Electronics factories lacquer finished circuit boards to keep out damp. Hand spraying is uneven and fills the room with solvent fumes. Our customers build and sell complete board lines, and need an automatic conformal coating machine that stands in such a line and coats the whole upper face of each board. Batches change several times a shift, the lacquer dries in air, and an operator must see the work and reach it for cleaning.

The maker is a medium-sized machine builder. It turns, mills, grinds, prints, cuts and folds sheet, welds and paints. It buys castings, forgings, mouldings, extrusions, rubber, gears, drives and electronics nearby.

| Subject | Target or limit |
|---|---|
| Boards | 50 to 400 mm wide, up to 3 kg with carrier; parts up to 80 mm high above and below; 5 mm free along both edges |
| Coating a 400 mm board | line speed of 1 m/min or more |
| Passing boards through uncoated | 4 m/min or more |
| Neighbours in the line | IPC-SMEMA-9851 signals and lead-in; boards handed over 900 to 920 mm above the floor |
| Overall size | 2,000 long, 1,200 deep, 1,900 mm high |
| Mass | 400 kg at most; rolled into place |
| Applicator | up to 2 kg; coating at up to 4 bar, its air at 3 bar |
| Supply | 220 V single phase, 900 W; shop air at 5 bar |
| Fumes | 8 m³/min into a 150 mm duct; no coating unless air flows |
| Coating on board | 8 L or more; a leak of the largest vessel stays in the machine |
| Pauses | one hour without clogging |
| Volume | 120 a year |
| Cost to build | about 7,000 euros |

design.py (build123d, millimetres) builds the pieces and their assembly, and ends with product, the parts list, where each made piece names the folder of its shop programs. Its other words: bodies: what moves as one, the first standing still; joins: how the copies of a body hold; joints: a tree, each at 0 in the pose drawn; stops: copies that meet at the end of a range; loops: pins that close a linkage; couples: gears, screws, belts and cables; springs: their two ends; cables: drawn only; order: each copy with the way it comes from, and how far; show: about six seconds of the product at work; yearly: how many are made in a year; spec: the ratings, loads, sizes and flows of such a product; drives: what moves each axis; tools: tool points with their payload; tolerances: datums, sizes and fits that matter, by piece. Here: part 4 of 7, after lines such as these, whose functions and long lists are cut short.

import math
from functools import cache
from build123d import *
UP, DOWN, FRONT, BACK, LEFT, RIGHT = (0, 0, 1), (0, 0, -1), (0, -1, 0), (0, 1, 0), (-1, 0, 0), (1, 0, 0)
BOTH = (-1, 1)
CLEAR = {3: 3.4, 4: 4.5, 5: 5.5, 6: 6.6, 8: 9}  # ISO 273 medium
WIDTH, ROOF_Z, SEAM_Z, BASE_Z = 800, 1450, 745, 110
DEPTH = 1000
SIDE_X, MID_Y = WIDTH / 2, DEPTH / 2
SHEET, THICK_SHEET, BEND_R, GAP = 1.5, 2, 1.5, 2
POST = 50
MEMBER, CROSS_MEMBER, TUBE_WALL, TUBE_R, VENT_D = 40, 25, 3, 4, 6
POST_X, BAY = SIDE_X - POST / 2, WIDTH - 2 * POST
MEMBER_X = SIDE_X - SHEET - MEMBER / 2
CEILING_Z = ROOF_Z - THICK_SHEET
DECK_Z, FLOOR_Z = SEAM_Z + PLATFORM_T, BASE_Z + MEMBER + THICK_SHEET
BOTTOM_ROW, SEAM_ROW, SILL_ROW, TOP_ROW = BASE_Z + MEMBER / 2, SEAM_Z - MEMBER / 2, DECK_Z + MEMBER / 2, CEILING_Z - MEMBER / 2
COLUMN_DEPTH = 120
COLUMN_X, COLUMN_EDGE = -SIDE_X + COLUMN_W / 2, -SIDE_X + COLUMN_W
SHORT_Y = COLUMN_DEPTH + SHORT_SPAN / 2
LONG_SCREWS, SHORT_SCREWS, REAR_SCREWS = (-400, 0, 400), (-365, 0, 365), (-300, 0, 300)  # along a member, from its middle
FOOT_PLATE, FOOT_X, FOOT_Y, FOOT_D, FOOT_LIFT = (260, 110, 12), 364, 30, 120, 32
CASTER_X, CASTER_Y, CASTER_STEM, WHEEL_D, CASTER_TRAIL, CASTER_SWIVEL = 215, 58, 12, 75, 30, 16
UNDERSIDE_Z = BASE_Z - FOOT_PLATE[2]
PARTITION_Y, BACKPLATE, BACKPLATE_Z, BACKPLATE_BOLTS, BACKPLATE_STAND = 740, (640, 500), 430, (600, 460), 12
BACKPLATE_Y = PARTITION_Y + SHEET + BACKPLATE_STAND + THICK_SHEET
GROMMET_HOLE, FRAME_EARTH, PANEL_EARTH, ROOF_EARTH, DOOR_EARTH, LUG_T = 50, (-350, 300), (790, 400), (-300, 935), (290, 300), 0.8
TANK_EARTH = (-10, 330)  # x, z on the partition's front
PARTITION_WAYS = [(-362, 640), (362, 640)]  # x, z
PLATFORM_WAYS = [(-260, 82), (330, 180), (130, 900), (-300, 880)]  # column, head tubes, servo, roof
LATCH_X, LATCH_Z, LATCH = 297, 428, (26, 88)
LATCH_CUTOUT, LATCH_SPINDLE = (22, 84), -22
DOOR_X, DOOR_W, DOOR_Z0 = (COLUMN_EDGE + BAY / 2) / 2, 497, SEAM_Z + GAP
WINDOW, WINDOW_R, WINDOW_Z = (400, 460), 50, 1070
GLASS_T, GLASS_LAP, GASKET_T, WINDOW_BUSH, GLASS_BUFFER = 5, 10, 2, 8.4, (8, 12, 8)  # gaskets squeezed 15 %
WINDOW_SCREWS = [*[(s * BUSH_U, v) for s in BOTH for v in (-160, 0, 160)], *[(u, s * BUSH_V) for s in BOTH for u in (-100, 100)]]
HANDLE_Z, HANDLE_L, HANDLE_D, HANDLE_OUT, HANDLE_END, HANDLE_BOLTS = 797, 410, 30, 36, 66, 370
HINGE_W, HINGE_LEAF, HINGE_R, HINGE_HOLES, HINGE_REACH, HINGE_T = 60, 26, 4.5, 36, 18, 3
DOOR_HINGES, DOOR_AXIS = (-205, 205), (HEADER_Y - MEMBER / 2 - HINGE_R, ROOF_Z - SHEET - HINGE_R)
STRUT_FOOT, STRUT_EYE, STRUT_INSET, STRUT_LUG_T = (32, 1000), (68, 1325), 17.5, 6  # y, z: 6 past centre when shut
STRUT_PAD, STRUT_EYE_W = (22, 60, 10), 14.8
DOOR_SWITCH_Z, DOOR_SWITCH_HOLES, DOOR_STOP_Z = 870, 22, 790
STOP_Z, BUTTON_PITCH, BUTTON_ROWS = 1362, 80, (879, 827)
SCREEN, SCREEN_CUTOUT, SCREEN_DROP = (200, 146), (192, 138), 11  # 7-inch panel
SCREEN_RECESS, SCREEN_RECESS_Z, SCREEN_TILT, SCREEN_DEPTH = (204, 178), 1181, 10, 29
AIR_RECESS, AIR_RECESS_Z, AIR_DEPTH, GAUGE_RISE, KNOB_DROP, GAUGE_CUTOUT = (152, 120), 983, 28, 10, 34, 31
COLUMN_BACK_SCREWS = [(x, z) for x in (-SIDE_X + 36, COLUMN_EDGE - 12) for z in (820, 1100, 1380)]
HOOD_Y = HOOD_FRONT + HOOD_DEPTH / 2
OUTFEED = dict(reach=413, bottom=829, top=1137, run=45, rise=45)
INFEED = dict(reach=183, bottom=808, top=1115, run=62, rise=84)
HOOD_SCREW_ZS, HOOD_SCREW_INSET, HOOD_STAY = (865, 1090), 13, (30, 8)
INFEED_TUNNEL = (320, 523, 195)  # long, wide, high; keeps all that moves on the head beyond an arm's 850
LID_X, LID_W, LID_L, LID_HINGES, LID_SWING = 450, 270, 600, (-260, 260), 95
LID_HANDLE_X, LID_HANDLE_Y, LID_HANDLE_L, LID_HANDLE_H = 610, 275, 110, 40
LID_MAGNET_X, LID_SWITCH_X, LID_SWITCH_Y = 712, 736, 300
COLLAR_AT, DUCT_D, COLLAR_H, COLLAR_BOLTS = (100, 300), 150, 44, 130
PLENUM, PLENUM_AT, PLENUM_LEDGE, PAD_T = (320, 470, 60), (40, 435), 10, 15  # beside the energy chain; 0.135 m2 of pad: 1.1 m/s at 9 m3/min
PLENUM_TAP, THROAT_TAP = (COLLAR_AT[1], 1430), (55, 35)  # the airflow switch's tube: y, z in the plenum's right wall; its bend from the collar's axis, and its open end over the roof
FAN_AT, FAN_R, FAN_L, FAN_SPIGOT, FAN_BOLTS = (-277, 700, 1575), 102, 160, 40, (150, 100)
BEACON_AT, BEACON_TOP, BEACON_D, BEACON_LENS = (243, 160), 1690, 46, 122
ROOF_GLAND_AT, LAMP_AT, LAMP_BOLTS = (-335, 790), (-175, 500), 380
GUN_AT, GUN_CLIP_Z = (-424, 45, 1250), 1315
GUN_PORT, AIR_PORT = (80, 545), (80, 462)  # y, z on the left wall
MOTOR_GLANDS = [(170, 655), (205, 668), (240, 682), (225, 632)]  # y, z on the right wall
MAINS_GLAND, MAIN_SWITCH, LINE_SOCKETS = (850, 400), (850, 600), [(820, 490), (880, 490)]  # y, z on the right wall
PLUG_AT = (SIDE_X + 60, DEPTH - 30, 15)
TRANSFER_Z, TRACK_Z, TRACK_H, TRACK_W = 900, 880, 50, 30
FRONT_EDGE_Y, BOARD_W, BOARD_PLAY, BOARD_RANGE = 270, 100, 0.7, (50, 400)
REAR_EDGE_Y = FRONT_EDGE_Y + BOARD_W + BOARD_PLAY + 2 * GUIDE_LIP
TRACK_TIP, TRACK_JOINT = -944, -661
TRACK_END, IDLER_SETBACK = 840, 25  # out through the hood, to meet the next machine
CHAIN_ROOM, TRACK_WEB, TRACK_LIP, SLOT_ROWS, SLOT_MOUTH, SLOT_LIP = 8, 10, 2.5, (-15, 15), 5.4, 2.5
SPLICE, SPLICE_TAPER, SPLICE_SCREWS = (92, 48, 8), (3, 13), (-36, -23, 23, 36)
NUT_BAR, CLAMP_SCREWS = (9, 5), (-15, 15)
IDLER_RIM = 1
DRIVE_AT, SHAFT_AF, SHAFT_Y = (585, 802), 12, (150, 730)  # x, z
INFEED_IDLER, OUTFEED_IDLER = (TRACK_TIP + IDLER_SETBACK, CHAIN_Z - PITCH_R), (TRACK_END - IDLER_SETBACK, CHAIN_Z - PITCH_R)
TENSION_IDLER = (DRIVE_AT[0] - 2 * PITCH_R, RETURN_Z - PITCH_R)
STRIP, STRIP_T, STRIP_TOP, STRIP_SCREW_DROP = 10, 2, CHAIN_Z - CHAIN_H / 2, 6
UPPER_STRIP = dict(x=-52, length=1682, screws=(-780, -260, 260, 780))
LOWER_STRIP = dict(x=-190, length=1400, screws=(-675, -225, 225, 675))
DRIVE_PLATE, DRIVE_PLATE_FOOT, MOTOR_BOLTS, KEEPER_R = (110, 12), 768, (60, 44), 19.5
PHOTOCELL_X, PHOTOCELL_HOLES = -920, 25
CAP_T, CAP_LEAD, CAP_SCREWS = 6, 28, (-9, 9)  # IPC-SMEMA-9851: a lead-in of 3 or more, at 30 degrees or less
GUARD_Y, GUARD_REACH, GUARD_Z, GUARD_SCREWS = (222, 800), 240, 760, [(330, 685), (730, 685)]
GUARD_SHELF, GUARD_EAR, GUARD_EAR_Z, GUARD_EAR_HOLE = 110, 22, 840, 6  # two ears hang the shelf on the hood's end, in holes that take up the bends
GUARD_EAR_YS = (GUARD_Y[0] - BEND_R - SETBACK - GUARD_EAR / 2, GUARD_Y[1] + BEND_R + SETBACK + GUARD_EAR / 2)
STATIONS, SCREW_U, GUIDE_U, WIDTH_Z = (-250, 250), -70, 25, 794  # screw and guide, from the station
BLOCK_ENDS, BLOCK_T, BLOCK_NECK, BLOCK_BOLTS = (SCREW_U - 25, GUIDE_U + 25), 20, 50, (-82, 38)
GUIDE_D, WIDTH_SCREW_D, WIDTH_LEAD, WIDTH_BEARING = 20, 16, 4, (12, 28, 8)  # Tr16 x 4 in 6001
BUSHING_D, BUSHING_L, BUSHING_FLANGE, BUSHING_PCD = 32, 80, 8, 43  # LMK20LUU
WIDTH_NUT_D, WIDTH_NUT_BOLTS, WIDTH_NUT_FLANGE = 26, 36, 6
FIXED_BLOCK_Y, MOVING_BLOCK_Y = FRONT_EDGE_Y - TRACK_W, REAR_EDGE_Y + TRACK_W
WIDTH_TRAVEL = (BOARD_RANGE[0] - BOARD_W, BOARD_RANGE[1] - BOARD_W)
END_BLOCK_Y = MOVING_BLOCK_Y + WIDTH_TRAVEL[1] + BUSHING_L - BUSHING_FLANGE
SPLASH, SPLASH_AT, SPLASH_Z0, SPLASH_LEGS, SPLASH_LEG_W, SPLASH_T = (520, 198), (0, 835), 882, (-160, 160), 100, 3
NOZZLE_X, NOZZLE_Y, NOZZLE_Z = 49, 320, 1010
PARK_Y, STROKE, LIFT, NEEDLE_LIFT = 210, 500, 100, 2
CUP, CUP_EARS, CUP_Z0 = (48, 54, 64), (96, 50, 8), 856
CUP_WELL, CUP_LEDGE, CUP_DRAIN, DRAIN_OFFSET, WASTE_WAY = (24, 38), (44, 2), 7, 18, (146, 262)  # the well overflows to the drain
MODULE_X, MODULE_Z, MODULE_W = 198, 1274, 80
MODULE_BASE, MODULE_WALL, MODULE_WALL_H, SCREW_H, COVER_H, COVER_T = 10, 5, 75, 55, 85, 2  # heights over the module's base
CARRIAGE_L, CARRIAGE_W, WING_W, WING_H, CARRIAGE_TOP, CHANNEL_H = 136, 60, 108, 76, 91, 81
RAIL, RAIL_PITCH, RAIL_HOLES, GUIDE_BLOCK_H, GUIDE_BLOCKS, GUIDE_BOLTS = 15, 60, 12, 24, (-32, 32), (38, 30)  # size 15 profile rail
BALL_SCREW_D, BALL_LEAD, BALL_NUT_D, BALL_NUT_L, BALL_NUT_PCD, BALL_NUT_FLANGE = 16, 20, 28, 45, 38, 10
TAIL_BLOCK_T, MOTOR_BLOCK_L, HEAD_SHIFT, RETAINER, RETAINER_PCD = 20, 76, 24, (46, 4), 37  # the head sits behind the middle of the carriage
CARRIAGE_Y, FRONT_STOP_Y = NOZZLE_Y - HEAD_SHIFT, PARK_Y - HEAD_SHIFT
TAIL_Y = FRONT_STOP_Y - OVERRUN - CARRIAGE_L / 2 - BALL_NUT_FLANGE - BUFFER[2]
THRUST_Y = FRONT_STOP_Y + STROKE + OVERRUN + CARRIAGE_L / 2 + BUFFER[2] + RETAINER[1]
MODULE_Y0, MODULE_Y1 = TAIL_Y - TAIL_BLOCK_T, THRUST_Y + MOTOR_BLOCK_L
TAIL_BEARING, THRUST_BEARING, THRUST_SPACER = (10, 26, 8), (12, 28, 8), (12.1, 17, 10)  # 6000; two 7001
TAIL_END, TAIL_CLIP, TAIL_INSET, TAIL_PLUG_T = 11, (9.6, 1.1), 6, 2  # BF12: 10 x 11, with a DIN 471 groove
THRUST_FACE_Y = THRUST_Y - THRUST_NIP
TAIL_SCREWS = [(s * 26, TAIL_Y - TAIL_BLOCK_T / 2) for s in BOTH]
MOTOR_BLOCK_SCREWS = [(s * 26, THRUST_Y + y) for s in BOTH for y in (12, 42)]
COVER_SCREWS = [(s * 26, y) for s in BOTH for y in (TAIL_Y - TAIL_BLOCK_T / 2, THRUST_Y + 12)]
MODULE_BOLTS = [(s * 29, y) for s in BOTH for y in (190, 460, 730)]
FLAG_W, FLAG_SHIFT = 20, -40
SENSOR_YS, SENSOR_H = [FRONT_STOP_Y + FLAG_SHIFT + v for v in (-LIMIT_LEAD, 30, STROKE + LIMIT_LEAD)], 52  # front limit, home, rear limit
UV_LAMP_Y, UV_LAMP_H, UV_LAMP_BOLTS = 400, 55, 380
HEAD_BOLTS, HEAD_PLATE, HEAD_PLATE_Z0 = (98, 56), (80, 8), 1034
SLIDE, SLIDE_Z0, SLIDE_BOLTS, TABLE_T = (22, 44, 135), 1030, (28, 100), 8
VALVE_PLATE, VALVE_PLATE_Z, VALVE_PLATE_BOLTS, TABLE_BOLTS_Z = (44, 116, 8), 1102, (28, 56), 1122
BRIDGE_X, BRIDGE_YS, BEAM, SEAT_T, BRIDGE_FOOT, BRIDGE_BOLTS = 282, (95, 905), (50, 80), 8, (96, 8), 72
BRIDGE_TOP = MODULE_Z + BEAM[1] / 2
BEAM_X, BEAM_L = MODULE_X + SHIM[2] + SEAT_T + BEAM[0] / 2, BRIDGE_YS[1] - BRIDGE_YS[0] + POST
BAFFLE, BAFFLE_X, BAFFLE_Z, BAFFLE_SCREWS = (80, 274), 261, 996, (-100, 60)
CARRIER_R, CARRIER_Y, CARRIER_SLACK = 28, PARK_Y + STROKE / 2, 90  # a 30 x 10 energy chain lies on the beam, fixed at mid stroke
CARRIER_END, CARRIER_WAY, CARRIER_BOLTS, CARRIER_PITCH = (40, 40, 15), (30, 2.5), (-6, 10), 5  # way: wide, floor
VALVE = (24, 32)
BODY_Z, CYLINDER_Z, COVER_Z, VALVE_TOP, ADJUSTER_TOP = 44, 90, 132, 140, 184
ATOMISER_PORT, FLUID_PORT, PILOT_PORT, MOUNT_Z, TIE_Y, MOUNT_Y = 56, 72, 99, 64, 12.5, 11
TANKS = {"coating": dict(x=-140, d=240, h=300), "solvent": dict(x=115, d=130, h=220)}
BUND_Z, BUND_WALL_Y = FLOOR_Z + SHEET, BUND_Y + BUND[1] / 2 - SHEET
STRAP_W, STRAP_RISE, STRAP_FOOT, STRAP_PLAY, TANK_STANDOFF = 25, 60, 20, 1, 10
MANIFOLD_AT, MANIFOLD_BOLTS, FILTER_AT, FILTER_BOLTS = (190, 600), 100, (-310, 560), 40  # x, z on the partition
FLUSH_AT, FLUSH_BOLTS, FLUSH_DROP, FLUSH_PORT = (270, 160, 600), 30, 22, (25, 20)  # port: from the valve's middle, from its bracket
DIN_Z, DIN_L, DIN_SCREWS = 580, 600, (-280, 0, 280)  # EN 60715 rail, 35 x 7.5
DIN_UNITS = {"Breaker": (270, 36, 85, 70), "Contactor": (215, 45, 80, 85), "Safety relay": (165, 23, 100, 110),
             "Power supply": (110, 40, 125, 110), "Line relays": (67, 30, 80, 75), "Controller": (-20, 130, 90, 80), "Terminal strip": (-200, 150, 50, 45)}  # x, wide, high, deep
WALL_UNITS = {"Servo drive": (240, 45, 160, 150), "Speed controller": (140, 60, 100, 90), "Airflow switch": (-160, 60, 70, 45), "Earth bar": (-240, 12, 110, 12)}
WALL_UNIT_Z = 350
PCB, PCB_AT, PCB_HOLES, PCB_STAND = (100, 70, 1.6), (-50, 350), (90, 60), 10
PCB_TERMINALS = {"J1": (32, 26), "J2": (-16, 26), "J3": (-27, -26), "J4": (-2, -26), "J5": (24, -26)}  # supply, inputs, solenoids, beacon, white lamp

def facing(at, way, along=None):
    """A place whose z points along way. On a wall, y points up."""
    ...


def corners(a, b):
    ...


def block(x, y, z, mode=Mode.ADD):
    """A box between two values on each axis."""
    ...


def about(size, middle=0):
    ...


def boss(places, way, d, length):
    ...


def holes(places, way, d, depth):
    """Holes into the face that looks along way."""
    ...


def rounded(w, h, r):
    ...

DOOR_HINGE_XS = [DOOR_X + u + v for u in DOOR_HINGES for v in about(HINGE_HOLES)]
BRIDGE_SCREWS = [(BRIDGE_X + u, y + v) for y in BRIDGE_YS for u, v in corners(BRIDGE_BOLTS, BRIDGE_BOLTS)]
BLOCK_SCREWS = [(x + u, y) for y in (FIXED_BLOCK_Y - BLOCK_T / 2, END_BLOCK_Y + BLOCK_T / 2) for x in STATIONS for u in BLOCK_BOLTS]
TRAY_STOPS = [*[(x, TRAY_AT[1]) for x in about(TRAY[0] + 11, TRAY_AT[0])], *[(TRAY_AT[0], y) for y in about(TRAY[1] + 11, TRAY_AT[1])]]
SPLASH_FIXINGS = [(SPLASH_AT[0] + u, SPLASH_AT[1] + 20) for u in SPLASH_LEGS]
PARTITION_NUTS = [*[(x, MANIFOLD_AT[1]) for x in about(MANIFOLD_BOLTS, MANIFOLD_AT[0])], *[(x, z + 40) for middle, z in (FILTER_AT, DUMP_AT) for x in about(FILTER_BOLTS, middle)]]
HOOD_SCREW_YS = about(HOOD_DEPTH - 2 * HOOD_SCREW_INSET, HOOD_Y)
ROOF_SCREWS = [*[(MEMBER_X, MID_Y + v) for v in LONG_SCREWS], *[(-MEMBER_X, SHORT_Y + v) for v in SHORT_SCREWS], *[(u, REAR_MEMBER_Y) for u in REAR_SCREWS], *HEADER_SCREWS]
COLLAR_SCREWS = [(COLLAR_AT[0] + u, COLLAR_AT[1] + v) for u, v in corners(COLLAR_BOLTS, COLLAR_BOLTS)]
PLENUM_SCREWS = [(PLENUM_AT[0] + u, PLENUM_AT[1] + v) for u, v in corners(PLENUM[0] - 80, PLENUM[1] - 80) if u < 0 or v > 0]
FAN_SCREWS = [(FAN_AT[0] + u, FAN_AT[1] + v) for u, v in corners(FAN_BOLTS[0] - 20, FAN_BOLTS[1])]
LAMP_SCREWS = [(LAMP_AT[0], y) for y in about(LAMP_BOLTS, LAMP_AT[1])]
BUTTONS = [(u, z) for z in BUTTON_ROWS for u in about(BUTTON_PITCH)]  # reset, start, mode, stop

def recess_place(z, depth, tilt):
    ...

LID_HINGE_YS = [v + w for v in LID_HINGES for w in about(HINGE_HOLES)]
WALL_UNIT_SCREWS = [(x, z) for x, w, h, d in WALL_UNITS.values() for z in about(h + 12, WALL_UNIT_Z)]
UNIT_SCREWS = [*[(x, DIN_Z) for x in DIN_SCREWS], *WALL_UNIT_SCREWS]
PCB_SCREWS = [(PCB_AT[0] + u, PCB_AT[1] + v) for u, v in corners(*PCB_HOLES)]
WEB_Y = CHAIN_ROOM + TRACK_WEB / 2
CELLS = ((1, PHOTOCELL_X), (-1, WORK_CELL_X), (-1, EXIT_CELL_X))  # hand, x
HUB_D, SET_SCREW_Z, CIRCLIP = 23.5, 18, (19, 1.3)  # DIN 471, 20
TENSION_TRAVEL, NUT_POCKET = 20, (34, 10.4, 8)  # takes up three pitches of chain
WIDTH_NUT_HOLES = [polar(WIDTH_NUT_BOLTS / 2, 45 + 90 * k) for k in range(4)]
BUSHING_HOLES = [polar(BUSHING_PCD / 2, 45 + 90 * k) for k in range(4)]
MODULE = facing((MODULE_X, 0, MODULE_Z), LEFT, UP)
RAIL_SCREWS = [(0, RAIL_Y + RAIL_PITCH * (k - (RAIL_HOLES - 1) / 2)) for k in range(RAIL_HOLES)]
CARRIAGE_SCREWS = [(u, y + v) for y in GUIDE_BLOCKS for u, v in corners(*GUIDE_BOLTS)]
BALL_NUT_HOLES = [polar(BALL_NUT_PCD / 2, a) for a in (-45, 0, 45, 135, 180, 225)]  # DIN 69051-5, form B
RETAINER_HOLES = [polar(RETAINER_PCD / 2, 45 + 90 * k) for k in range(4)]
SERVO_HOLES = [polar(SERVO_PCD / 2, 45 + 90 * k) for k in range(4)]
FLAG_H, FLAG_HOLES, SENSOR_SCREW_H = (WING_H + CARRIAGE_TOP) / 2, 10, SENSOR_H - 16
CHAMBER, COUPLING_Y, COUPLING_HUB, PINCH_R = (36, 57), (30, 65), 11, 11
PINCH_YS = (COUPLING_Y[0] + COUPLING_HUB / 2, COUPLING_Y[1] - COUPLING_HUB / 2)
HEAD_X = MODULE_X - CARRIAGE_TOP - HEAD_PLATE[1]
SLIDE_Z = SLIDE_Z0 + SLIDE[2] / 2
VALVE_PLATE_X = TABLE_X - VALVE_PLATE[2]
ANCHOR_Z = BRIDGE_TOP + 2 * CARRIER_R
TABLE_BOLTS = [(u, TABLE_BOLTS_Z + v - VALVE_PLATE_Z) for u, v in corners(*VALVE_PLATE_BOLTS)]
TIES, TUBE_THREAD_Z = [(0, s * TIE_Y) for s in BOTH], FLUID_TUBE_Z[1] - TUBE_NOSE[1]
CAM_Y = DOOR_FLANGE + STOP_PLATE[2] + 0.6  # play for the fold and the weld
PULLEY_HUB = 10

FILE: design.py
def make_mains_plug():
    """Lies on the floor; the cord leaves toward -y."""
    with BuildPart() as plug:
        extrude(Plane.XZ * rounded(38, 2 * PLUG_AT[2], 8), 34, dir=BACK)
        boss([(0, 0, 0)], FRONT, 14, 18)
        for u, v in ((-8, -5), (8, -5), (0, 6)):
            block(about(1.5, u), (34, 52), about(6, v))
    return plug.part


def make_din_rail():
    with BuildPart() as rail:
        block(about(DIN_L), about(27), (0, 7.5))
        block(about(DIN_L), about(35), (6.5, 7.5))
        block(about(DIN_L), about(25), (1, 7.5), Mode.SUBTRACT)
        holes([(u, 0, 1) for u in DIN_SCREWS], UP, CLEAR[4], 1)
    return rail.part


def make_din_unit(name):
    """A case with a row of terminals above and below, and catches for the rail."""
    x, w, h, deep = DIN_UNITS[name]
    with BuildPart() as unit:
        block(about(w), about(h), (3, deep - 14))
        block(about(w), about(h - 30), (3, deep))
        block(about(w), about(35), (6.5, 7.5), Mode.SUBTRACT)
        block(about(w), about(34), (3, 6.5), Mode.SUBTRACT)
    return unit.part


def make_wall_unit(name):
    x, w, h, deep = WALL_UNITS[name]
    with BuildPart() as unit:
        block(about(w), about(h), (0, deep))
        block(about(w), about(h + 24), (0, 3))
        holes([(0, v, 3) for v in about(h + 12)], UP, CLEAR[4], 3)
    return unit.part


# ================================================================ places
HANDS = (-1, 1)
ABOUT_CENTRE = Pos(0, MID_Y) * Rot(0, 0, 180) * Pos(0, -MID_Y)  # takes a place at the front to its twin at the rear
ENDS = (Location(), ABOUT_CENTRE)
CORNERS = [(s, y0, t) for y0, t in ((0, 1), (DEPTH, -1)) for s in BOTH]  # side, end, way into the cabinet


def wall(side, y, z, out=0.0, way=1):
    """On the left (-1) or right (1) wall, out from its outer face; way -1 looks into the cabinet."""
    return facing((side * (SIDE_X + out), y, z), (side * way, 0, 0))


def on_track(hand, x, v, z, way=1):
    """On a track, v outward from the chain's inner face; way -1 looks at the board."""
    return facing((x, (FRONT_EDGE_Y if hand < 0 else REAR_EDGE_Y) + hand * v, z), (0, hand * way, 0))


def track_end(hand, end, out=0.0):
    """On the infeed (-1) or outfeed (1) end of a track, between the cap's screws: x points away from the track, y outward."""
    return facing(at(on_track(hand, (TRACK_TIP if end < 0 else TRACK_END) + end * out, WEB_Y, TRACK_Z)), (0, 0, hand * end), (end, 0, 0))


def in_module(x, y, z, way=UP, along=None):
    return MODULE * facing((x, y, z), way, along)


def valve(z, x=0, y=0, way=UP):
    return facing((NOZZLE_X + x, NOZZLE_Y + y, NOZZLE_Z + z), way)


def ahead(x, y, z):
    return facing((x, y, z), FRONT)


def behind(x, y, z):
    return facing((x, y, z), BACK)


def under(x, y, z):
    return facing((x, y, z), DOWN)


def at(place):
    return tuple(round(v, 3) for v in place.position)


FLIP = Rot(180, 0, 0)
FOOT_PLACES = [Pos(s * FOOT_X, y0 + t * FOOT_Y, FOOT_LIFT) for s, y0, t in CORNERS]
CASTERS = [Pos(s * CASTER_X, y0 + t * CASTER_Y, UNDERSIDE_Z) for s, y0, t in CORNERS]
SCREEN_PLACE = recess_place(SCREEN_RECESS_Z, SCREEN_DEPTH, SCREEN_TILT) * Pos(0, -SCREEN_DROP)
AIR_PLACE = recess_place(AIR_RECESS_Z, AIR_DEPTH, 0)
GAUGES, REGULATORS = ([AIR_PLACE * Pos(u, v) for u in about(BUTTON_PITCH)] for v in (GAUGE_RISE, -KNOB_DROP))
RESET, START, MODE, HALT = (ahead(COLUMN_X + u, 0, z) for u, z in BUTTONS)
STOP, LEGEND = ahead(COLUMN_X, 0, STOP_Z), Pos(0, 0, 1)
SIDE_SWITCHES = [wall(1, *p) for p in (MAIN_SWITCH, *LINE_SOCKETS)]
GLANDS = [*[wall(1, *p) for p in (*MOTOR_GLANDS, MAINS_GLAND)], Pos(*ROOF_GLAND_AT, ROOF_Z)]
EARTH_STUDS = [behind(FRAME_EARTH[0], PARTITION_Y + SHEET, FRAME_EARTH[1]), wall(1, *PANEL_EARTH, -SHEET, -1), under(*ROOF_EARTH, CEILING_Z), wall(-1, *PANEL_EARTH, -SHEET, -1),
               ahead(DOOR_EARTH[0], DEPTH - SHEET, DOOR_EARTH[1]), ahead(TANK_EARTH[0], PARTITION_Y, TANK_EARTH[1])]
PLATFORM_HOLES, PARTITION_HOLES = [Pos(x, y, DECK_Z) for x, y in PLATFORM_WAYS], [ahead(x, PARTITION_Y, z) for x, z in PARTITION_WAYS]
BULKHEADS = [wall(-1, *p) for p in (GUN_PORT, AIR_PORT)]
LATCHES = [end * ahead(LATCH_X, 0, LATCH_Z) for end in ENDS]
SPINDLES = [p * Pos(0, LATCH_SPINDLE) for p in LATCHES]
WINDOW_PLACE = ahead(DOOR_X, SHEET, WINDOW_Z)
WINDOW_SQUEEZE = (GLASS_T + 2 * GASKET_T - WINDOW_BUSH) / 2
ACTUATOR_X = BAY / 2 - 10
DOOR_BUSHES = [*[behind(DOOR_X + u, SHEET, WINDOW_Z + v) for u, v in WINDOW_SCREWS], *[behind(ACTUATOR_X, SHEET, z) for z in about(DOOR_SWITCH_HOLES, DOOR_SWITCH_Z)]]
DOOR_SWITCH = facing((BAY / 2, POST / 2 + 10, DOOR_SWITCH_Z), LEFT)
DOOR_SIDES = ((COLUMN_EDGE, -1), (BAY / 2, 1))  # the wall beside the door, and the way to it
STRUTS = [facing((x - s * STRUT_INSET, *STRUT_EYE), (0, STRUT_FOOT[0] - STRUT_EYE[0], STRUT_FOOT[1] - STRUT_EYE[1]), (s, 0, 0)) for x, s in DOOR_SIDES]
STRUT_PADS = [facing((x - s * STRUT_PAD[2], *STRUT_FOOT), (-s, 0, 0)) for x, s in DOOR_SIDES]
LUG_X = DOOR_W / 2 - SHEET - STRUT_LUG_T / 2
LID_PLACE = Pos(LID_X, HOOD_Y, OUTFEED["top"])
LID_HINGE_PLACES = [facing((LID_X, HOOD_Y + v, OUTFEED["top"] + HINGE_R), UP, FRONT) for v in LID_HINGES]
LID_SCREWS = [LID_PLACE * Pos(s * HINGE_REACH, v) for s in BOTH for v in LID_HINGE_YS]
LID_MAGNET, LID_SWITCH = (under(x, LID_SWITCH_Y, OUTFEED["top"] - SHEET - WINDOW_BUSH) for x in (LID_MAGNET_X, LID_SWITCH_X))

LID_BUSHES = [p * Pos(0, v, -WINDOW_BUSH) for p in (LID_MAGNET, LID_SWITCH) for v in about(DOOR_SWITCH_HOLES)]
DOOR_LEAF_SCREWS = [Pos(x, DOOR_AXIS[0] - HINGE_REACH, ROOF_Z) for x in DOOR_HINGE_XS]
HOOD_BOLTS = [(side, y, z) for side in BOTH for y in HOOD_SCREW_YS for z in HOOD_SCREW_ZS]
TUNNEL_HALVES = [Pos(-SIDE_X - INFEED["reach"] - INFEED_TUNNEL[0] / 2, FRONT_EDGE_Y + BOARD_RANGE[1] / 2, INFEED["bottom"] + rise) * turn
                 for rise, turn in ((INFEED_TUNNEL[2], Location()), (0, FLIP))]
FLUSH = ahead(*FLUSH_AT)
FAN = facing(FAN_AT, BACK)
FAN_GLAND = under(FAN_AT[0] - FAN_R - 16, FAN_AT[1] - 20, FAN_AT[2] - 45)
TANK_PLACES = {name: Pos(t["x"], BUND_WALL_Y - TANK_STANDOFF - t["d"] / 2, BUND_Z) for name, t in TANKS.items()}
CUP_OUTLET, WASTE_UNION = under(NOZZLE_X, PARK_Y + DRAIN_OFFSET, CUP_Z0), Pos(*WASTE_WAY, DECK_Z)
TRACK_ENDS = [(hand, end) for hand in HANDS for end in BOTH]
IDLERS = [on_track(hand, x, 0, z) for hand in HANDS for x, z in (INFEED_IDLER, OUTFEED_IDLER, TENSION_IDLER)]
SPROCKETS = [on_track(hand, DRIVE_AT[0], 0, DRIVE_AT[1]) for hand in HANDS]
KEEPERS = [p * Pos(s * KEEPER_R, 0, TRACK_W) * FLIP for p in SPROCKETS for s in BOTH]
GEARMOTOR_PLACE = SPROCKETS[0] * Pos(0, 0, TRACK_W + DRIVE_PLATE[1])
PHOTOCELLS = [facing(at(on_track(hand, x, WEB_Y, TRACK_Z + TRACK_H / 2)), UP, (hand, 0, 0)) for hand, x in CELLS]
SCREW_XS, GUIDE_XS = [x + SCREW_U for x in STATIONS], [x + GUIDE_U for x in STATIONS]
WIDTH_BEARINGS = [behind(x, y, WIDTH_Z) for x in SCREW_XS for y in (FIXED_BLOCK_Y - WIDTH_BEARING[2], END_BLOCK_Y)]
PULLEY_Y, HANDWHEEL_Y = END_BLOCK_Y + BLOCK_T + 1, FIXED_BLOCK_Y - BLOCK_T - 1
COLLAR_Y = MOVING_BLOCK_Y + WIDTH_TRAVEL[0] - BUSHING_FLANGE - 14
BALL_NUT = in_module(0, CARRIAGE_Y - CARRIAGE_L / 2, SCREW_H, BACK)
THRUST_BEARINGS = [in_module(0, THRUST_FACE_Y + k * THRUST_BEARING[2], SCREW_H, BACK) for k in range(2)]
TAIL_SEAT, RETAINER_PLACE, SERVO = in_module(0, TAIL_Y - TAIL_INSET, SCREW_H, FRONT), in_module(0, THRUST_FACE_Y, SCREW_H, FRONT), in_module(0, MODULE_Y1, SCREW_H, BACK)
SENSORS = [in_module(MODULE_W / 2, y, SENSOR_SCREW_H, RIGHT) for y in SENSOR_YS]
FLAG = in_module(WING_W / 2, CARRIAGE_Y + FLAG_SHIFT, FLAG_H, RIGHT)
UV_LAMP = in_module(-MODULE_W / 2, UV_LAMP_Y, UV_LAMP_H, LEFT, UP)
HEAD = facing((HEAD_X, NOZZLE_Y, MODULE_Z), LEFT)
CARRIER_ENDS = [Pos(BEAM_X, CARRIER_Y, BRIDGE_TOP), Pos(BEAM_X, NOZZLE_Y, ANCHOR_Z)]  # fixed, moving
SLIDE_PLACE, VALVE_PLATE_PLACE = Pos(HEAD_X, NOZZLE_Y, SLIDE_Z0), facing((VALVE_PLATE_X, NOZZLE_Y, VALVE_PLATE_Z), LEFT)
FITTINGS = [*[valve(z, -VALVE[0] / 2, way=LEFT) for z in (ATOMISER_PORT, PILOT_PORT)], *[SLIDE_PLACE * Pos(-11, s * 14, SLIDE[2]) for s in BOTH]]
BOARD_X, BOARD_RUN = -200, 1140

KEEPER_WASHER = (4.3, 9, 0.8)  # ISO 7089
CAP, BUTTON, GRUB = "ISO4762", "ISO7380", "ISO4026"
SCREWS = {  # standard, thread, length, places; where there are two tracks or doors, the front one's come first
    "Lower panel screw": (BUTTON, 5, 12, [wall(s, MID_Y + v, z) for s in BOTH for z in (BOTTOM_ROW, SEAM_ROW) for v in LONG_SCREWS]),
    "Upper panel screw": (BUTTON, 5, 12, [wall(s, mid + v, z) for s, mid, row in ((-1, SHORT_Y, SHORT_SCREWS), (1, MID_Y, LONG_SCREWS)) for z in (SILL_ROW, TOP_ROW) for v in row]),
    "Rear panel screw": (BUTTON, 5, 12, [behind(u, DEPTH, z) for z in (SILL_ROW, TOP_ROW) for u in REAR_SCREWS]),
    "Roof screw": (BUTTON, 5, 12, [Pos(x, y, ROOF_Z) for x, y in ROOF_SCREWS]),
    "Collar screw": (BUTTON, 5, 12, [Pos(x, y, ROOF_Z + SHEET) for x, y in COLLAR_SCREWS]),
    "Plenum screw": (BUTTON, 5, 10, [Pos(x, y, ROOF_Z) for x, y in PLENUM_SCREWS]),
    "Fan screw": (BUTTON, 5, 8, [under(x, y, CEILING_Z) for x, y in FAN_SCREWS]),
    "White lamp screw": (BUTTON, 5, 8, [Pos(x, y, ROOF_Z) for x, y in LAMP_SCREWS]),
    "Column screw": (BUTTON, 4, 10, [behind(x, COLUMN_DEPTH + SHEET, z) for x, z in COLUMN_BACK_SCREWS]),
    "Screen screw": (CAP, 4, 10, [SCREEN_PLACE * Pos(0, v, -30.5) * FLIP for v in about(80)]),
    "Clip screw": (BUTTON, 4, 8, [wall(-1, GUN_AT[1], GUN_CLIP_Z, 3)]),
    "Hood screw": (BUTTON, 5, 16, [wall(s, y, z, -SHEET - HOOD_STAY[1], -1) for s, y, z in HOOD_BOLTS]),
    "Guard screw": (BUTTON, 5, 10, [*[wall(1, y, z, SHEET) for y, z in GUARD_SCREWS], *[wall(1, y, GUARD_EAR_Z, OUTFEED["reach"]) for y in GUARD_EAR_YS]]),
    "Lid hinge screw": (BUTTON, 4, 10, [p * Pos(0, 0, HINGE_T) for p in LID_SCREWS]),
    "Lid handle screw": (BUTTON, 4, 10, [under(LID_HANDLE_X, LID_HANDLE_Y + v, OUTFEED["top"] - SHEET) for v in about(LID_HANDLE_L)]),
    "Lid switch screw": (BUTTON, 4, 12, [p * Pos(0, 0, WINDOW_BUSH + 6) for p in LID_BUSHES]),
    "Header screw": (BUTTON, 4, 12, [ahead(x, DOOR_AXIS[0] + HINGE_R - HINGE_T, DOOR_AXIS[1] - HINGE_REACH) for x in DOOR_HINGE_XS]),
    "Door hinge screw": (BUTTON, 4, 10, DOOR_LEAF_SCREWS),
    "Window screw": (BUTTON, 4, 8, [p * Pos(0, 0, WINDOW_BUSH + SHEET) for p in DOOR_BUSHES[:-2]]),
    "Actuator screw": (BUTTON, 4, 12, [p * Pos(0, 0, WINDOW_BUSH + 6) for p in DOOR_BUSHES[-2:]]),
    "Door switch screw": (BUTTON, 4, 16, [DOOR_SWITCH * Pos(0, v, 6) for v in about(DOOR_SWITCH_HOLES)]),
    "Handle screw": (BUTTON, 6, 12, [behind(x, SHEET, HANDLE_Z) for x in about(HANDLE_BOLTS, DOOR_X)]),
    "Cam screw": (BUTTON, 5, 8, [p * Pos(0, 0, -CAM_Y - 3) * FLIP for p in SPINDLES]),
    "Tray screw": (CAP, 5, 8, [Pos(x, y, DECK_Z) for x, y in TRAY_STOPS]),
    "Splash screw": (BUTTON, 5, 10, [Pos(x, y, DECK_Z + SPLASH_T) for x, y in SPLASH_FIXINGS]),
    "Baffle screw": (BUTTON, 5, 12, [behind(BRIDGE_X, BRIDGE_YS[0] + POST / 2 + SHEET, BAFFLE_Z + v) for v in BAFFLE_SCREWS]),
    "Partition screw": (BUTTON, 5, 12, [ahead(x, PARTITION_Y - t, z) for (x, z), t in zip(PARTITION_NUTS, [6] * 2 + [3] * 4)]),
    "Flush screw": (BUTTON, 5, 8, [FLUSH * Pos(u, -FLUSH_DROP, 3) for u in about(FLUSH_BOLTS)]),
    "Backplate screw": (CAP, 6, 12, [behind(u, BACKPLATE_Y, BACKPLATE_Z + v) for u, v in corners(*BACKPLATE_BOLTS)]),
    "Earth screw": (CAP, 6, 12, [p * Pos(0, 0, BACKPLATE_STAND + 2 * LUG_T) for p in EARTH_STUDS]),
    "Unit screw": (BUTTON, 4, 8, [*[behind(x, BACKPLATE_Y + 1, DIN_Z) for x in DIN_SCREWS], *[behind(x, BACKPLATE_Y + 3, z) for x, z in WALL_UNIT_SCREWS]]),
    "Board screw": (BUTTON, 3, 6, [behind(x, BACKPLATE_Y - THICK_SHEET + PCB_STAND + PCB[2], z) for x, z in PCB_SCREWS]),
    "Block screw": (CAP, 8, 25, [under(x, y, SEAM_Z) for x, y in BLOCK_SCREWS]),
    "Guide set screw": (GRUB, 5, 12, [facing((x + GUIDE_D / 2 + 12, y, WIDTH_Z), RIGHT) for y in (FIXED_BLOCK_Y - BLOCK_T / 2, END_BLOCK_Y + BLOCK_T / 2) for x in GUIDE_XS]),
    "Collar set screw": (GRUB, 6, 8, [Pos(x, COLLAR_Y + 7, WIDTH_Z + GUIDE_D / 2 + 8) for x in GUIDE_XS]),
    "Hub set screw": (GRUB, 5, 6, [Pos(x, y, WIDTH_Z + 11) for x, y in (*[(x, PULLEY_Y + PULLEY_HUB / 2) for x in SCREW_XS], (SCREW_XS[1], HANDWHEEL_Y - 8))]),
    "Bushing screw": (CAP, 5, 20, [ahead(x + u, MOVING_BLOCK_Y - BUSHING_FLANGE, WIDTH_Z + v) for x in GUIDE_XS for u, v in BUSHING_HOLES]),
    "Width nut screw": (CAP, 4, 16, [ahead(x + u, MOVING_BLOCK_Y - WIDTH_NUT_FLANGE, WIDTH_Z + v) for x in SCREW_XS for u, v in WIDTH_NUT_HOLES]),
    "Track screw": (CAP, 5, 20, [on_track(hand, x + u, TRACK_W + 12, TRACK_Z + v) for hand in HANDS for x in STATIONS for u in CLAMP_SCREWS for v in SLOT_ROWS]),
    "Drive plate screw": (CAP, 5, 20, [on_track(hand, DRIVE_AT[0] + u, TRACK_W + DRIVE_PLATE[1], TRACK_Z + v) for hand in HANDS for u in CLAMP_SCREWS for v in SLOT_ROWS]),
    "Splice screw": (CAP, 5, 16, [on_track(hand, TRACK_JOINT + u, TRACK_W + SPLICE[2], TRACK_Z + v) for hand in HANDS for u in SPLICE_SCREWS for v in SLOT_ROWS]),
    "Cup screw": (CAP, 5, 16, [on_track(-1, NOZZLE_X + s * SPLICE_SCREWS[-1], TRACK_W + CUP_EARS[2], TRACK_Z + v) for s in BOTH for v in SLOT_ROWS]),
    "Upper strip screw": (BUTTON, 3, 8, [on_track(hand, UPPER_STRIP["x"] + u, CHAIN_ROOM - STRIP_T, STRIP_TOP - STRIP_SCREW_DROP, -1) for hand in HANDS for u in UPPER_STRIP["screws"]]),
    "Lower strip screw": (BUTTON, 4, 10, [under(*at(on_track(hand, LOWER_STRIP["x"] + u, WEB_Y, TRACK_Z - TRACK_H / 2 - STRIP_T))) for hand in HANDS for u in LOWER_STRIP["screws"]]),
    "Cap screw": (BUTTON, 4, 16, [facing(at(track_end(hand, end, CAP_T + SHEET) * Pos(0, 0, z)), (end, 0, 0)) for hand, end in TRACK_ENDS for z in CAP_SCREWS]),
    "Idler screw": (BUTTON, 6, 20, [IDLERS[k] * Pos(0, 0, -IDLER_RIM) * FLIP for k in (0, 1, 3, 4)]),
    "Tension screw": (BUTTON, 6, 40, [IDLERS[k] * Pos(0, 0, -IDLER_RIM) * FLIP for k in (2, 5)]),
    "Keeper screw": (BUTTON, 4, 10, [p * Pos(0, 0, KEEPER_WASHER[2]) for p in KEEPERS]),
    "Sprocket set screw": (GRUB, 4, 6, [Pos(DRIVE_AT[0], FRONT_EDGE_Y - SET_SCREW_Z, DRIVE_AT[1] + SHAFT_AF / 2 + 6)]),
    "Gearmotor screw": (CAP, 6, 25, [SPROCKETS[0] * Pos(u, v, TRACK_W) * FLIP for u, v in corners(*MOTOR_BOLTS)]),
    "Photocell screw": (CAP, 3, 20, [p * Pos(u, 0, 12) for p in PHOTOCELLS for u in about(PHOTOCELL_HOLES)]),
    "Bridge screw": (CAP, 8, 16, [Pos(x, y, DECK_Z + BRIDGE_FOOT[1]) for x, y in BRIDGE_SCREWS]),
    "Module screw": (CAP, 6, 18, [in_module(x, y, MODULE_BASE) for x, y in MODULE_BOLTS]),
    "Rail screw": (CAP, 4, 16, [in_module(x, y, MODULE_BASE + RAIL - 5.5) for x, y in RAIL_SCREWS]),
    "End screw": (CAP, 5, 20, [in_module(x, y, 0, DOWN) for x, y in TAIL_SCREWS + MOTOR_BLOCK_SCREWS]),
    "Carriage screw": (CAP, 5, 50, [in_module(x, CARRIAGE_Y + y, CHANNEL_H - 6) for x, y in CARRIAGE_SCREWS]),
    "Ball nut screw": (CAP, 5, 20, [BALL_NUT * Pos(u, v, -BALL_NUT_FLANGE) * FLIP for u, v in BALL_NUT_HOLES]),
    "Retainer screw": (CAP, 4, 12, [RETAINER_PLACE * Pos(u, v, RETAINER[1]) for u, v in RETAINER_HOLES]),
    "Servo screw": (CAP, 5, 20, [SERVO * Pos(u, v, 8) for u, v in SERVO_HOLES]),
    "Coupling screw": (CAP, 3, 10, [in_module(-PINCH_R, THRUST_Y + y, SCREW_H + 3.5) for y in PINCH_YS]),
    "Cover screw": (BUTTON, 4, 10, [in_module(x, y, COVER_H + COVER_T) for x, y in COVER_SCREWS]),
    "Sensor screw": (CAP, 3, 16, [p * Pos(0, 0, 12) for p in SENSORS]),
    "Flag screw": (CAP, 3, 10, [FLAG * Pos(u, 0, THICK_SHEET) for u in about(FLAG_HOLES)]),
    "UV lamp screw": (BUTTON, 5, 10, [UV_LAMP * Pos(0, v, 5) for v in about(UV_LAMP_BOLTS)]),
    "Head screw": (CAP, 5, 20, [HEAD * Pos(u, v, THICK_SHEET * (v > 0)) for u, v in corners(*HEAD_BOLTS[::-1])]),
    "Anchor screw": (BUTTON, 5, 12, [p * Pos(0, v, CARRIER_WAY[1]) for p in CARRIER_ENDS for v in CARRIER_BOLTS]),
    "Slide screw": (CAP, 4, 16, [facing((HEAD_X + HEAD_PLATE[1], NOZZLE_Y + u, SLIDE_Z + v), RIGHT) for u, v in corners(*SLIDE_BOLTS)]),
    "Valve plate screw": (CAP, 4, 10, [VALVE_PLATE_PLACE * Pos(u, v, -4.5) for u, v in TABLE_BOLTS]),
    "Valve screw": (CAP, 4, 30, [valve(MOUNT_Z, -VALVE[0] / 2, s * MOUNT_Y, LEFT) for s in BOTH]),
    "Tie screw": (CAP, 4, 60, [valve(VALVE_TOP, x, y) for x, y in TIES]),
}
NUT_PLACES = {
    "Foot nut": ("ISO4035 M16", [p * Pos(0, 0, UNDERSIDE_Z - FOOT_LIFT) * FLIP for p in FOOT_PLACES]),
    "Gland nut": ("ISO4035 M16x1.5", [*[p * Pos(0, 0, -SHEET) * FLIP for p in (*BULKHEADS, *GLANDS[:-1])], under(*ROOF_GLAND_AT, CEILING_Z), under(*BEACON_AT, CEILING_Z)]),
    "Lid hinge nut": ("ISO4032 M4", [p * Pos(0, 0, -SHEET) * FLIP for p in LID_SCREWS]),
    "Door hinge nut": ("ISO4032 M4", [p * Pos(0, 0, -SHEET - HINGE_T) * FLIP for p in DOOR_LEAF_SCREWS]),
    "Tension nut": ("ISO4032 M6", [IDLERS[k] * Pos(0, 0, TRACK_W + DRIVE_PLATE[1] - NUT_POCKET[2]) for k in (2, 5)]),
    "Adjuster nut": ("ISO4035 M6x0.5", [valve(VALVE_TOP)]),
}
CLINCH_NUTS = {  # thread, places
    "Partition nut": (5, [behind(x, PARTITION_Y + SHEET, z) for x, z in PARTITION_NUTS]),
    "Hood nut": (5, [wall(s, y, z, SHEET) for s, y, z in HOOD_BOLTS]),
    "Guard nut": (5, [*[wall(1, y, z, -SHEET, -1) for y, z in GUARD_SCREWS], *[wall(1, y, GUARD_EAR_Z, OUTFEED["reach"] - 2 * SHEET, -1) for y in GUARD_EAR_YS]]),
    "Column nut": (4, [*[ahead(x, COLUMN_DEPTH - SHEET, z) for x, z in COLUMN_BACK_SCREWS[3:]], wall(-1, GUN_AT[1], GUN_CLIP_Z, -SHEET, -1)]),
    "Backplate nut": (4, [ahead(x, BACKPLATE_Y - THICK_SHEET, z) for x, z in UNIT_SCREWS]),
    "Anchor nut": (5, [CARRIER_ENDS[1] * Pos(0, v, -THICK_SHEET) * FLIP for v in CARRIER_BOLTS]),
}
RIVET_NUT_SEATS = {  # thread; for each row of screws: its name, what they clamp, the tubes that they go into, and how many into each
    "Panel rivet nut": (5, [("Lower panel screw", SHEET, ["Side member-1", "Side member-3", "Side member-2", "Side member-4"], 3),
                            ("Upper panel screw", SHEET, ["Left sill-1", "Left roof member-1", "Side member-5", "Right roof member-1"], 3),
                            ("Rear panel screw", SHEET, ["Rear sill-1", "Rear roof member-1"], 3),
                            ("Roof screw", THICK_SHEET, ["Right roof member-1", "Left roof member-1", "Rear roof member-1", "Header-1"], 3),
                            ("Baffle screw", SHEET, ["Front bridge post-1"], 2), ("Anchor screw", CARRIER_WAY[1], ["Bridge beam-1"], 2)]),
    "Small rivet nut": (4, [("Header screw", HINGE_T, ["Header-1"], 4), ("Door switch screw", 6, ["Door post-1"], 2), ("Column screw", SHEET, ["Column post-1"], 3)]),
}
RIVET_NUTS = {name: (d, *zip(*[(tubes[k // count], place * Pos(0, 0, -grip)) for row, grip, tubes, count in rows for k, place in enumerate(SCREWS[row][-1][:count * len(tubes)])]))
              for name, (d, rows) in RIVET_NUT_SEATS.items()}  # thread, tubes, places
FASTENERS = {**SCREWS, **NUT_PLACES, **CLINCH_NUTS, **RIVET_NUTS}


# ================================================================ cables and tubes
def rounded_way(body, points, radius):
    """Points and headings along a polyline whose corners are rounded."""
    points = [Vector(p) for p in points]
    ways = [(b - a).normalized() for a, b in zip(points, points[1:])]
    stations = [(points[0], ways[0])]
    for corner, before, after in zip(points[1:], ways, ways[1:]):
        reach = radius * math.tan(math.radians(before.get_angle(after)) / 2)
        stations += [(corner - before * reach, before), (corner + after * reach, after)] if reach > 0.5 else []
    return [[body, [round(v, 1) for v in p], [round(v, 3) for v in way]] for p, way in [*stations, (points[-1], ways[-1])]]


def cable(d, finish, points, **moving):
    """points lie on the frame; each further run is fast to the body that it names, and between two runs the cable hangs free."""
    runs = [("frame", points), *[(body.replace("_", " "), run) for body, run in moving.items()]]
    return {"d": d, "finish": finish, "through": [station for body, run in runs for station in rounded_way(body, run, 3.4 * d)]}


def lane(trunk, k, pitch=8, across=4):
    """The k-th of the lines that run side by side along a trunk."""
    offset = Vector([(n - (across - 1) / 2) * pitch for n in (k % across, k // across, (k % across + k // across) % across)])
    return [tuple(Vector(p) + offset) for p in trunk]


def terminal(name, end, u=0, out=25, lead=30):
    """A terminal on the top (1) or bottom (-1) of a unit on the backplate, and the point where its lead has left it."""
    (x, w, h, deep), z = (DIN_UNITS[name], DIN_Z) if name in DIN_UNITS else (WALL_UNITS[name], WALL_UNIT_Z)
    return [(x + u, BACKPLATE_Y + out, z + end * (h / 2 + rise)) for rise in (0, lead)]


def header_pin(name, u=0, lead=40):
    """A terminal of the interface board."""
    return [(PCB_AT[0] - PCB_TERMINALS[name][0] + u, BACKPLATE_Y + PCB_STAND + out, PCB_AT[1] + PCB_TERMINALS[name][1]) for out in (7, lead)]


def link(d, finish, start, end, *between):
    return cable(d, finish, [*start, *between, *end[::-1]])


def level(points, **values):
    """The last of the points, moved to the given x, y or z."""
    return tuple(values.get(axis, v) for axis, v in zip("xyz", points[-1]))


BLACK_LEAD, GREY_LEAD, EARTH_LEAD, ORANGE_LEAD, BLUE_TUBE, CLEAR_TUBE = "black rubber", "#8d8c84 plastic", "#8fb339 plastic", "#e2701c plastic", "#2f6fd0 plastic", "#dfe3e6 plastic"
(COLUMN_WAY, HEAD_WAY, SERVO_WAY, ROOF_WAY), (LEFT_WAY, RIGHT_WAY) = PLATFORM_WAYS, PARTITION_WAYS
LOOM_Z, BAY_Y = LEFT_WAY[1], PARTITION_Y + 60
COLUMN_RISER = [(*COLUMN_WAY, LOOM_Z), (*COLUMN_WAY, DECK_Z + 30)]
COLUMN_TRUNK = [(LEFT_WAY[0], BAY_Y, LOOM_Z), (LEFT_WAY[0], COLUMN_WAY[1], LOOM_Z), *COLUMN_RISER]
RIGHT_TRUNK = [(RIGHT_WAY[0], PARTITION_Y + 140, LOOM_Z), (RIGHT_WAY[0], 330, LOOM_Z)]
HEAD_RISER = [(*HEAD_WAY, LOOM_Z - 40), (*HEAD_WAY, DECK_Z + 30)]
CARRIER_BEND_Y = (CARRIER_Y + NOZZLE_Y + STROKE / 2 + CARRIER_SLACK) / 2
CELL_DROP = (-MEMBER_X, MOVING_BLOCK_Y + WIDTH_TRAVEL[1] + 40, CEILING_Z - MEMBER - 2)
TAP_WAY = [(x, *PLENUM_TAP) for x in (PLENUM_AT[0] + PLENUM[0] / 2 + 20, COLLAR_AT[0] + THROAT_TAP[0])]
MANIFOLD_Y, FILTER_Y = PARTITION_Y - 36, PARTITION_Y - 28
TANK_TOPS = {name: (t["x"], TANK_PLACES[name].position.Y, BUND_Z + t["h"]) for name, t in TANKS.items()}
TANK_OUTLETS = {name: (x + 0.225 * TANKS[name]["d"], y, z + 54) for name, (x, y, z) in TANK_TOPS.items()}


def to_column(k, d, place, depth, safety=False):
    """From the terminal strip, or straight from the safety relay, to the back of a unit in the control column."""
    trunk, (x, y, z) = lane(COLUMN_TRUNK, k), at(place * Pos(0, 0, -depth))
    start = terminal("Terminal strip", 1, 8 * k - 64, lead=trunk[0][2] - DIN_Z - 25)
    if safety:
        start = terminal("Safety relay", 1, 8 * k - 12, 92, 58 + 6 * k)
        start += [level(start, x=trunk[0][0] + 70), level(trunk[:1], y=start[0][1])]
    return cable(d, GREY_LEAD, [*start, *trunk, (trunk[-1][0], 100, DECK_Z + 52), (x, 100, z), (x, y, z)])


def from_unit(name, k, u, out=55):
    """From a unit on the backplate through the partition and up through the platform on the right."""
    trunk, riser = lane(RIGHT_TRUNK, k), lane(HEAD_RISER, k)
    start = terminal(name, 1, u, out, 45)
    return [*start, level(start, y=trunk[0][1]), level(trunk[:1], x=trunk[0][0] - 60, z=start[1][2]), *trunk, level(riser[:1], z=trunk[1][2]), riser[1]]


def from_controller(k):
    return from_unit("Controller", k, 8 * k - 40)


def to_sensor(k, way, *between):
    """Over the beam, in front of the energy chain, to a travel sensor."""
    z = BRIDGE_TOP + 7
    return cable(3, BLACK_LEAD, [*way, level(way, z=z), *[(x, y, z) for x, y in between], (MODULE_X - SENSOR_SCREW_H + 6, SENSOR_YS[k], z)])


def in_carrier(u, y_fixed, y_moving):
    """A line's lower and upper run in the energy chain, whose bend rolls along between them."""
    x, low = BEAM_X + u, BRIDGE_TOP + CARRIER_END[2] / 2
    return [(x, y_fixed, low), (x, CARRIER_BEND_Y, low)], [(x, CARRIER_BEND_Y, low + 2 * CARRIER_R), (x, y_moving, low + 2 * CARRIER_R)]


def to_head(k, d, finish, source, on_carriage, on_head=()):
    """Up the right side, through the energy chain to the carriage, and down to the head."""
    lower, upper = in_carrier(CARRIER_PITCH * (k - 2.5), CARRIER_Y - 80 + 5 * k, NOZZLE_Y - 40 - 5 * k)
    frame = [*source, level(source, z=lower[0][2]), level(lower[:1], x=source[-1][0]), *lower]
    return cable(d, finish, frame, carriage=[*upper, level(upper, x=on_carriage[0][0]), *on_carriage], **({"head": on_head} if on_head else {}))


def from_manifold(k, u, out):
    riser, port = lane(HEAD_RISER, k), (MANIFOLD_AT[0] + u, PARTITION_Y - out, MANIFOLD_AT[1] + 30)
    return [port, level([port], z=LOOM_Z + 25), level(riser[:1], y=riser[0][1] + 150, x=riser[0][0] - 40, z=LOOM_Z + 25), level(riser[:1], z=LOOM_Z + 25), riser[1]]


def to_valve(k, z, bow):
    """The carriage's and the head's runs of a tube to a port of the spray valve."""
    port = at(valve(z, -VALVE[0] / 2 - 6))
    return [(NOZZLE_X - bow, NOZZLE_Y + 5 * k - 5, MODULE_Z + 50), (NOZZLE_X - bow, NOZZLE_Y + 5 * k - 5, MODULE_Z)], [level([port], x=port[0] - bow / 3, z=port[2] + 30), level([port], x=port[0] - bow / 3), port]


def to_gearmotor(k, d, finish, end, outside):
    """From the speed controller through a gland of the right wall, and in a slack loop under the outfeed hood."""
    trunk, (y, z) = lane(RIGHT_TRUNK, (15, 13, 8, 14)[k]), MOTOR_GLANDS[k]
    return cable(d, finish, [*end, level(end, x=trunk[0][0] - 45, y=trunk[0][1] + 15 * k), level(trunk[:1], y=trunk[0][1] + 15 * k), trunk[1], (SIDE_X - 60, y, z), (SIDE_X + 45, y, z), *outside])


def earth_lug(n, lead):
    return [at(EARTH_STUDS[n] * Pos(0, v, BACKPLATE_STAND + LUG_T + 2)) for v in (20, lead)]


def to_tank(name, side):
    """From the tank bay's earth stud to the terminal on a tank's rim, with slack to lift the tank out."""
    (x, y, z), start = TANK_TOPS[name], earth_lug(5, 60)
    rim_y, bow_x = y + TANKS[name]["d"] / 2 + 7, TANK_EARTH[0] + side * 260
    return link(3, EARTH_LEAD, start, [(x, rim_y + v, z - 7) for v in (0, 40)], level(start, x=bow_x, y=PARTITION_Y - 100), level(start, x=bow_x, y=rim_y + 100))

def flush_port(u, v):
    return [at(FLUSH * Pos(u * reach, v * reach, FLUSH_PORT[1])) for reach in (FLUSH_PORT[0], 3 * FLUSH_PORT[0])]


def regulator_port(n, u):
    return [at(REGULATORS[n] * Pos(u, -15 - drop, -26)) for drop in (0, 50)]


# Supply: 220 V, 10 A by the mains cord, through the main switch and the 10 A leakage breaker; the cord's earth goes to the earth bar, and from there to the studs on the frame,
#   both lower walls, the rear door and the roof, and to the geared motor's case. A stud on the frame's partition earths both tanks, each by its own lead.
#   220 V, unswitched: power supply (0.6 A) and exhaust fan (0.5 A, by the cable through the roof's gland).
#   220 V behind the contactor: servo drive (2.8 A, 8.4 A peak) to the servo by the orange lead, its encoder by the black one; speed controller (0.4 A) to the
#     conveyor's geared motor by the black cable, its speed pickup in the grey conduit, its thermal switch by the thin lead.
#   24 V, 5 A from the power supply, by the terminal strip: controller 0.5 A, touchscreen 0.2 A, safety relay and contactor coil 0.4 A, interface board 0.5 A, line relays 0.1 A.
#   Safety: the emergency stop, the front door's switch, the lid's switch and the reset button are wired straight to the safety relay, each stop on two channels.
#     The relay drops the contactor and the safe 24 V (1 A), which alone feeds the solenoids, the dump valve and the ultraviolet lamp: the needle shuts, air and tanks
#     are vented, and the rod lock holds the head where it stands. Both travel limits go to the servo drive's inhibit inputs. The leads of the fan and of both motors carry an earth core.
#   Controller inputs (15): home sensor, the lift's reed switch, work, exit), two pressure switches, three panel switches, the airflow switch,
#     the safety relay's state, two SMEMA signals by the line relays' terminals; and the conveyor's pulses from the speed controller.
#   The airflow switch is shut only while the suction in the collar's throat lies between that of a dead fan and that of a blind pad. Its contact lies in the safety relay's reset loop,
#     and the controller allows spraying only after it has been shut for a purge of 60 s.
#   Controller outputs (13): pulses and direction to the servo drive, run to the speed controller, seven lines to the interface board, and three line relays:
#     SMEMA machine ready, SMEMA board available, ultraviolet lamp (0.4 A).
#   Interface board: four solenoids (needle, atomiser, lift up, lift down; 0.1 A each) on the safe 24 V; the beacon's three colours and the white lamp on the plain 24 V.
# Air: 0.5 MPa by the lower bulkhead and the filter to the blow gun, and through the dump valve to the manifold, the solvent tank and the two relieving panel regulators
#   (coating tank, atomising air). The tank bay draws fresh air through its slots and is extracted through the open grommet at the head tubes.
# Liquid, in PTFE tube: each tank's dip tube leads to the flush valve, which passes coating or solvent, never both, to the spray valve. The cup overflows to the waste bottle.
CABLES = [
    # mains
    cable(9, BLACK_LEAD, [level([PLUG_AT], y=PLUG_AT[1] - 18), level([PLUG_AT], y=MAINS_GLAND[0]), (PLUG_AT[0], *MAINS_GLAND), (SIDE_X - 80, *MAINS_GLAND), (SIDE_X - 80, *MAIN_SWITCH), (SIDE_X - 42, *MAIN_SWITCH)]),
    link(6, BLACK_LEAD, [(SIDE_X - 30, MAIN_SWITCH[0], MAIN_SWITCH[1] + v) for v in (10, 85)], terminal("Breaker", 1, lead=62)),
    link(5, BLACK_LEAD, terminal("Breaker", -1, -9), terminal("Contactor", -1, 12, lead=32)),
    link(5, BLACK_LEAD, terminal("Breaker", -1, 0, 45, 60), terminal("Power supply", -1, 10, 45, 40)),
    link(6, BLACK_LEAD, terminal("Contactor", -1, 0, 60, 45), terminal("Servo drive", 1, 0, 60)),
    link(5, BLACK_LEAD, terminal("Contactor", -1, -12, 25, 75), terminal("Speed controller", 1, 15, 25, 65)),
    link(3, EARTH_LEAD, [(SIDE_X - 20, MAINS_GLAND[0], MAINS_GLAND[1] - 5), (SIDE_X - 50, MAINS_GLAND[0], MAINS_GLAND[1] - 5), (SIDE_X - 50, MAINS_GLAND[0], 230)], terminal("Earth bar", -1, 0, 8, 65)),
    link(3, EARTH_LEAD, terminal("Earth bar", 1, 0, 8), earth_lug(0, 135)),
    link(3, EARTH_LEAD, terminal("Earth bar", 1, 3, 4, 15), earth_lug(1, 40), (WALL_UNITS["Earth bar"][0], 940, 420), (SIDE_X - 30, 940, 440)),
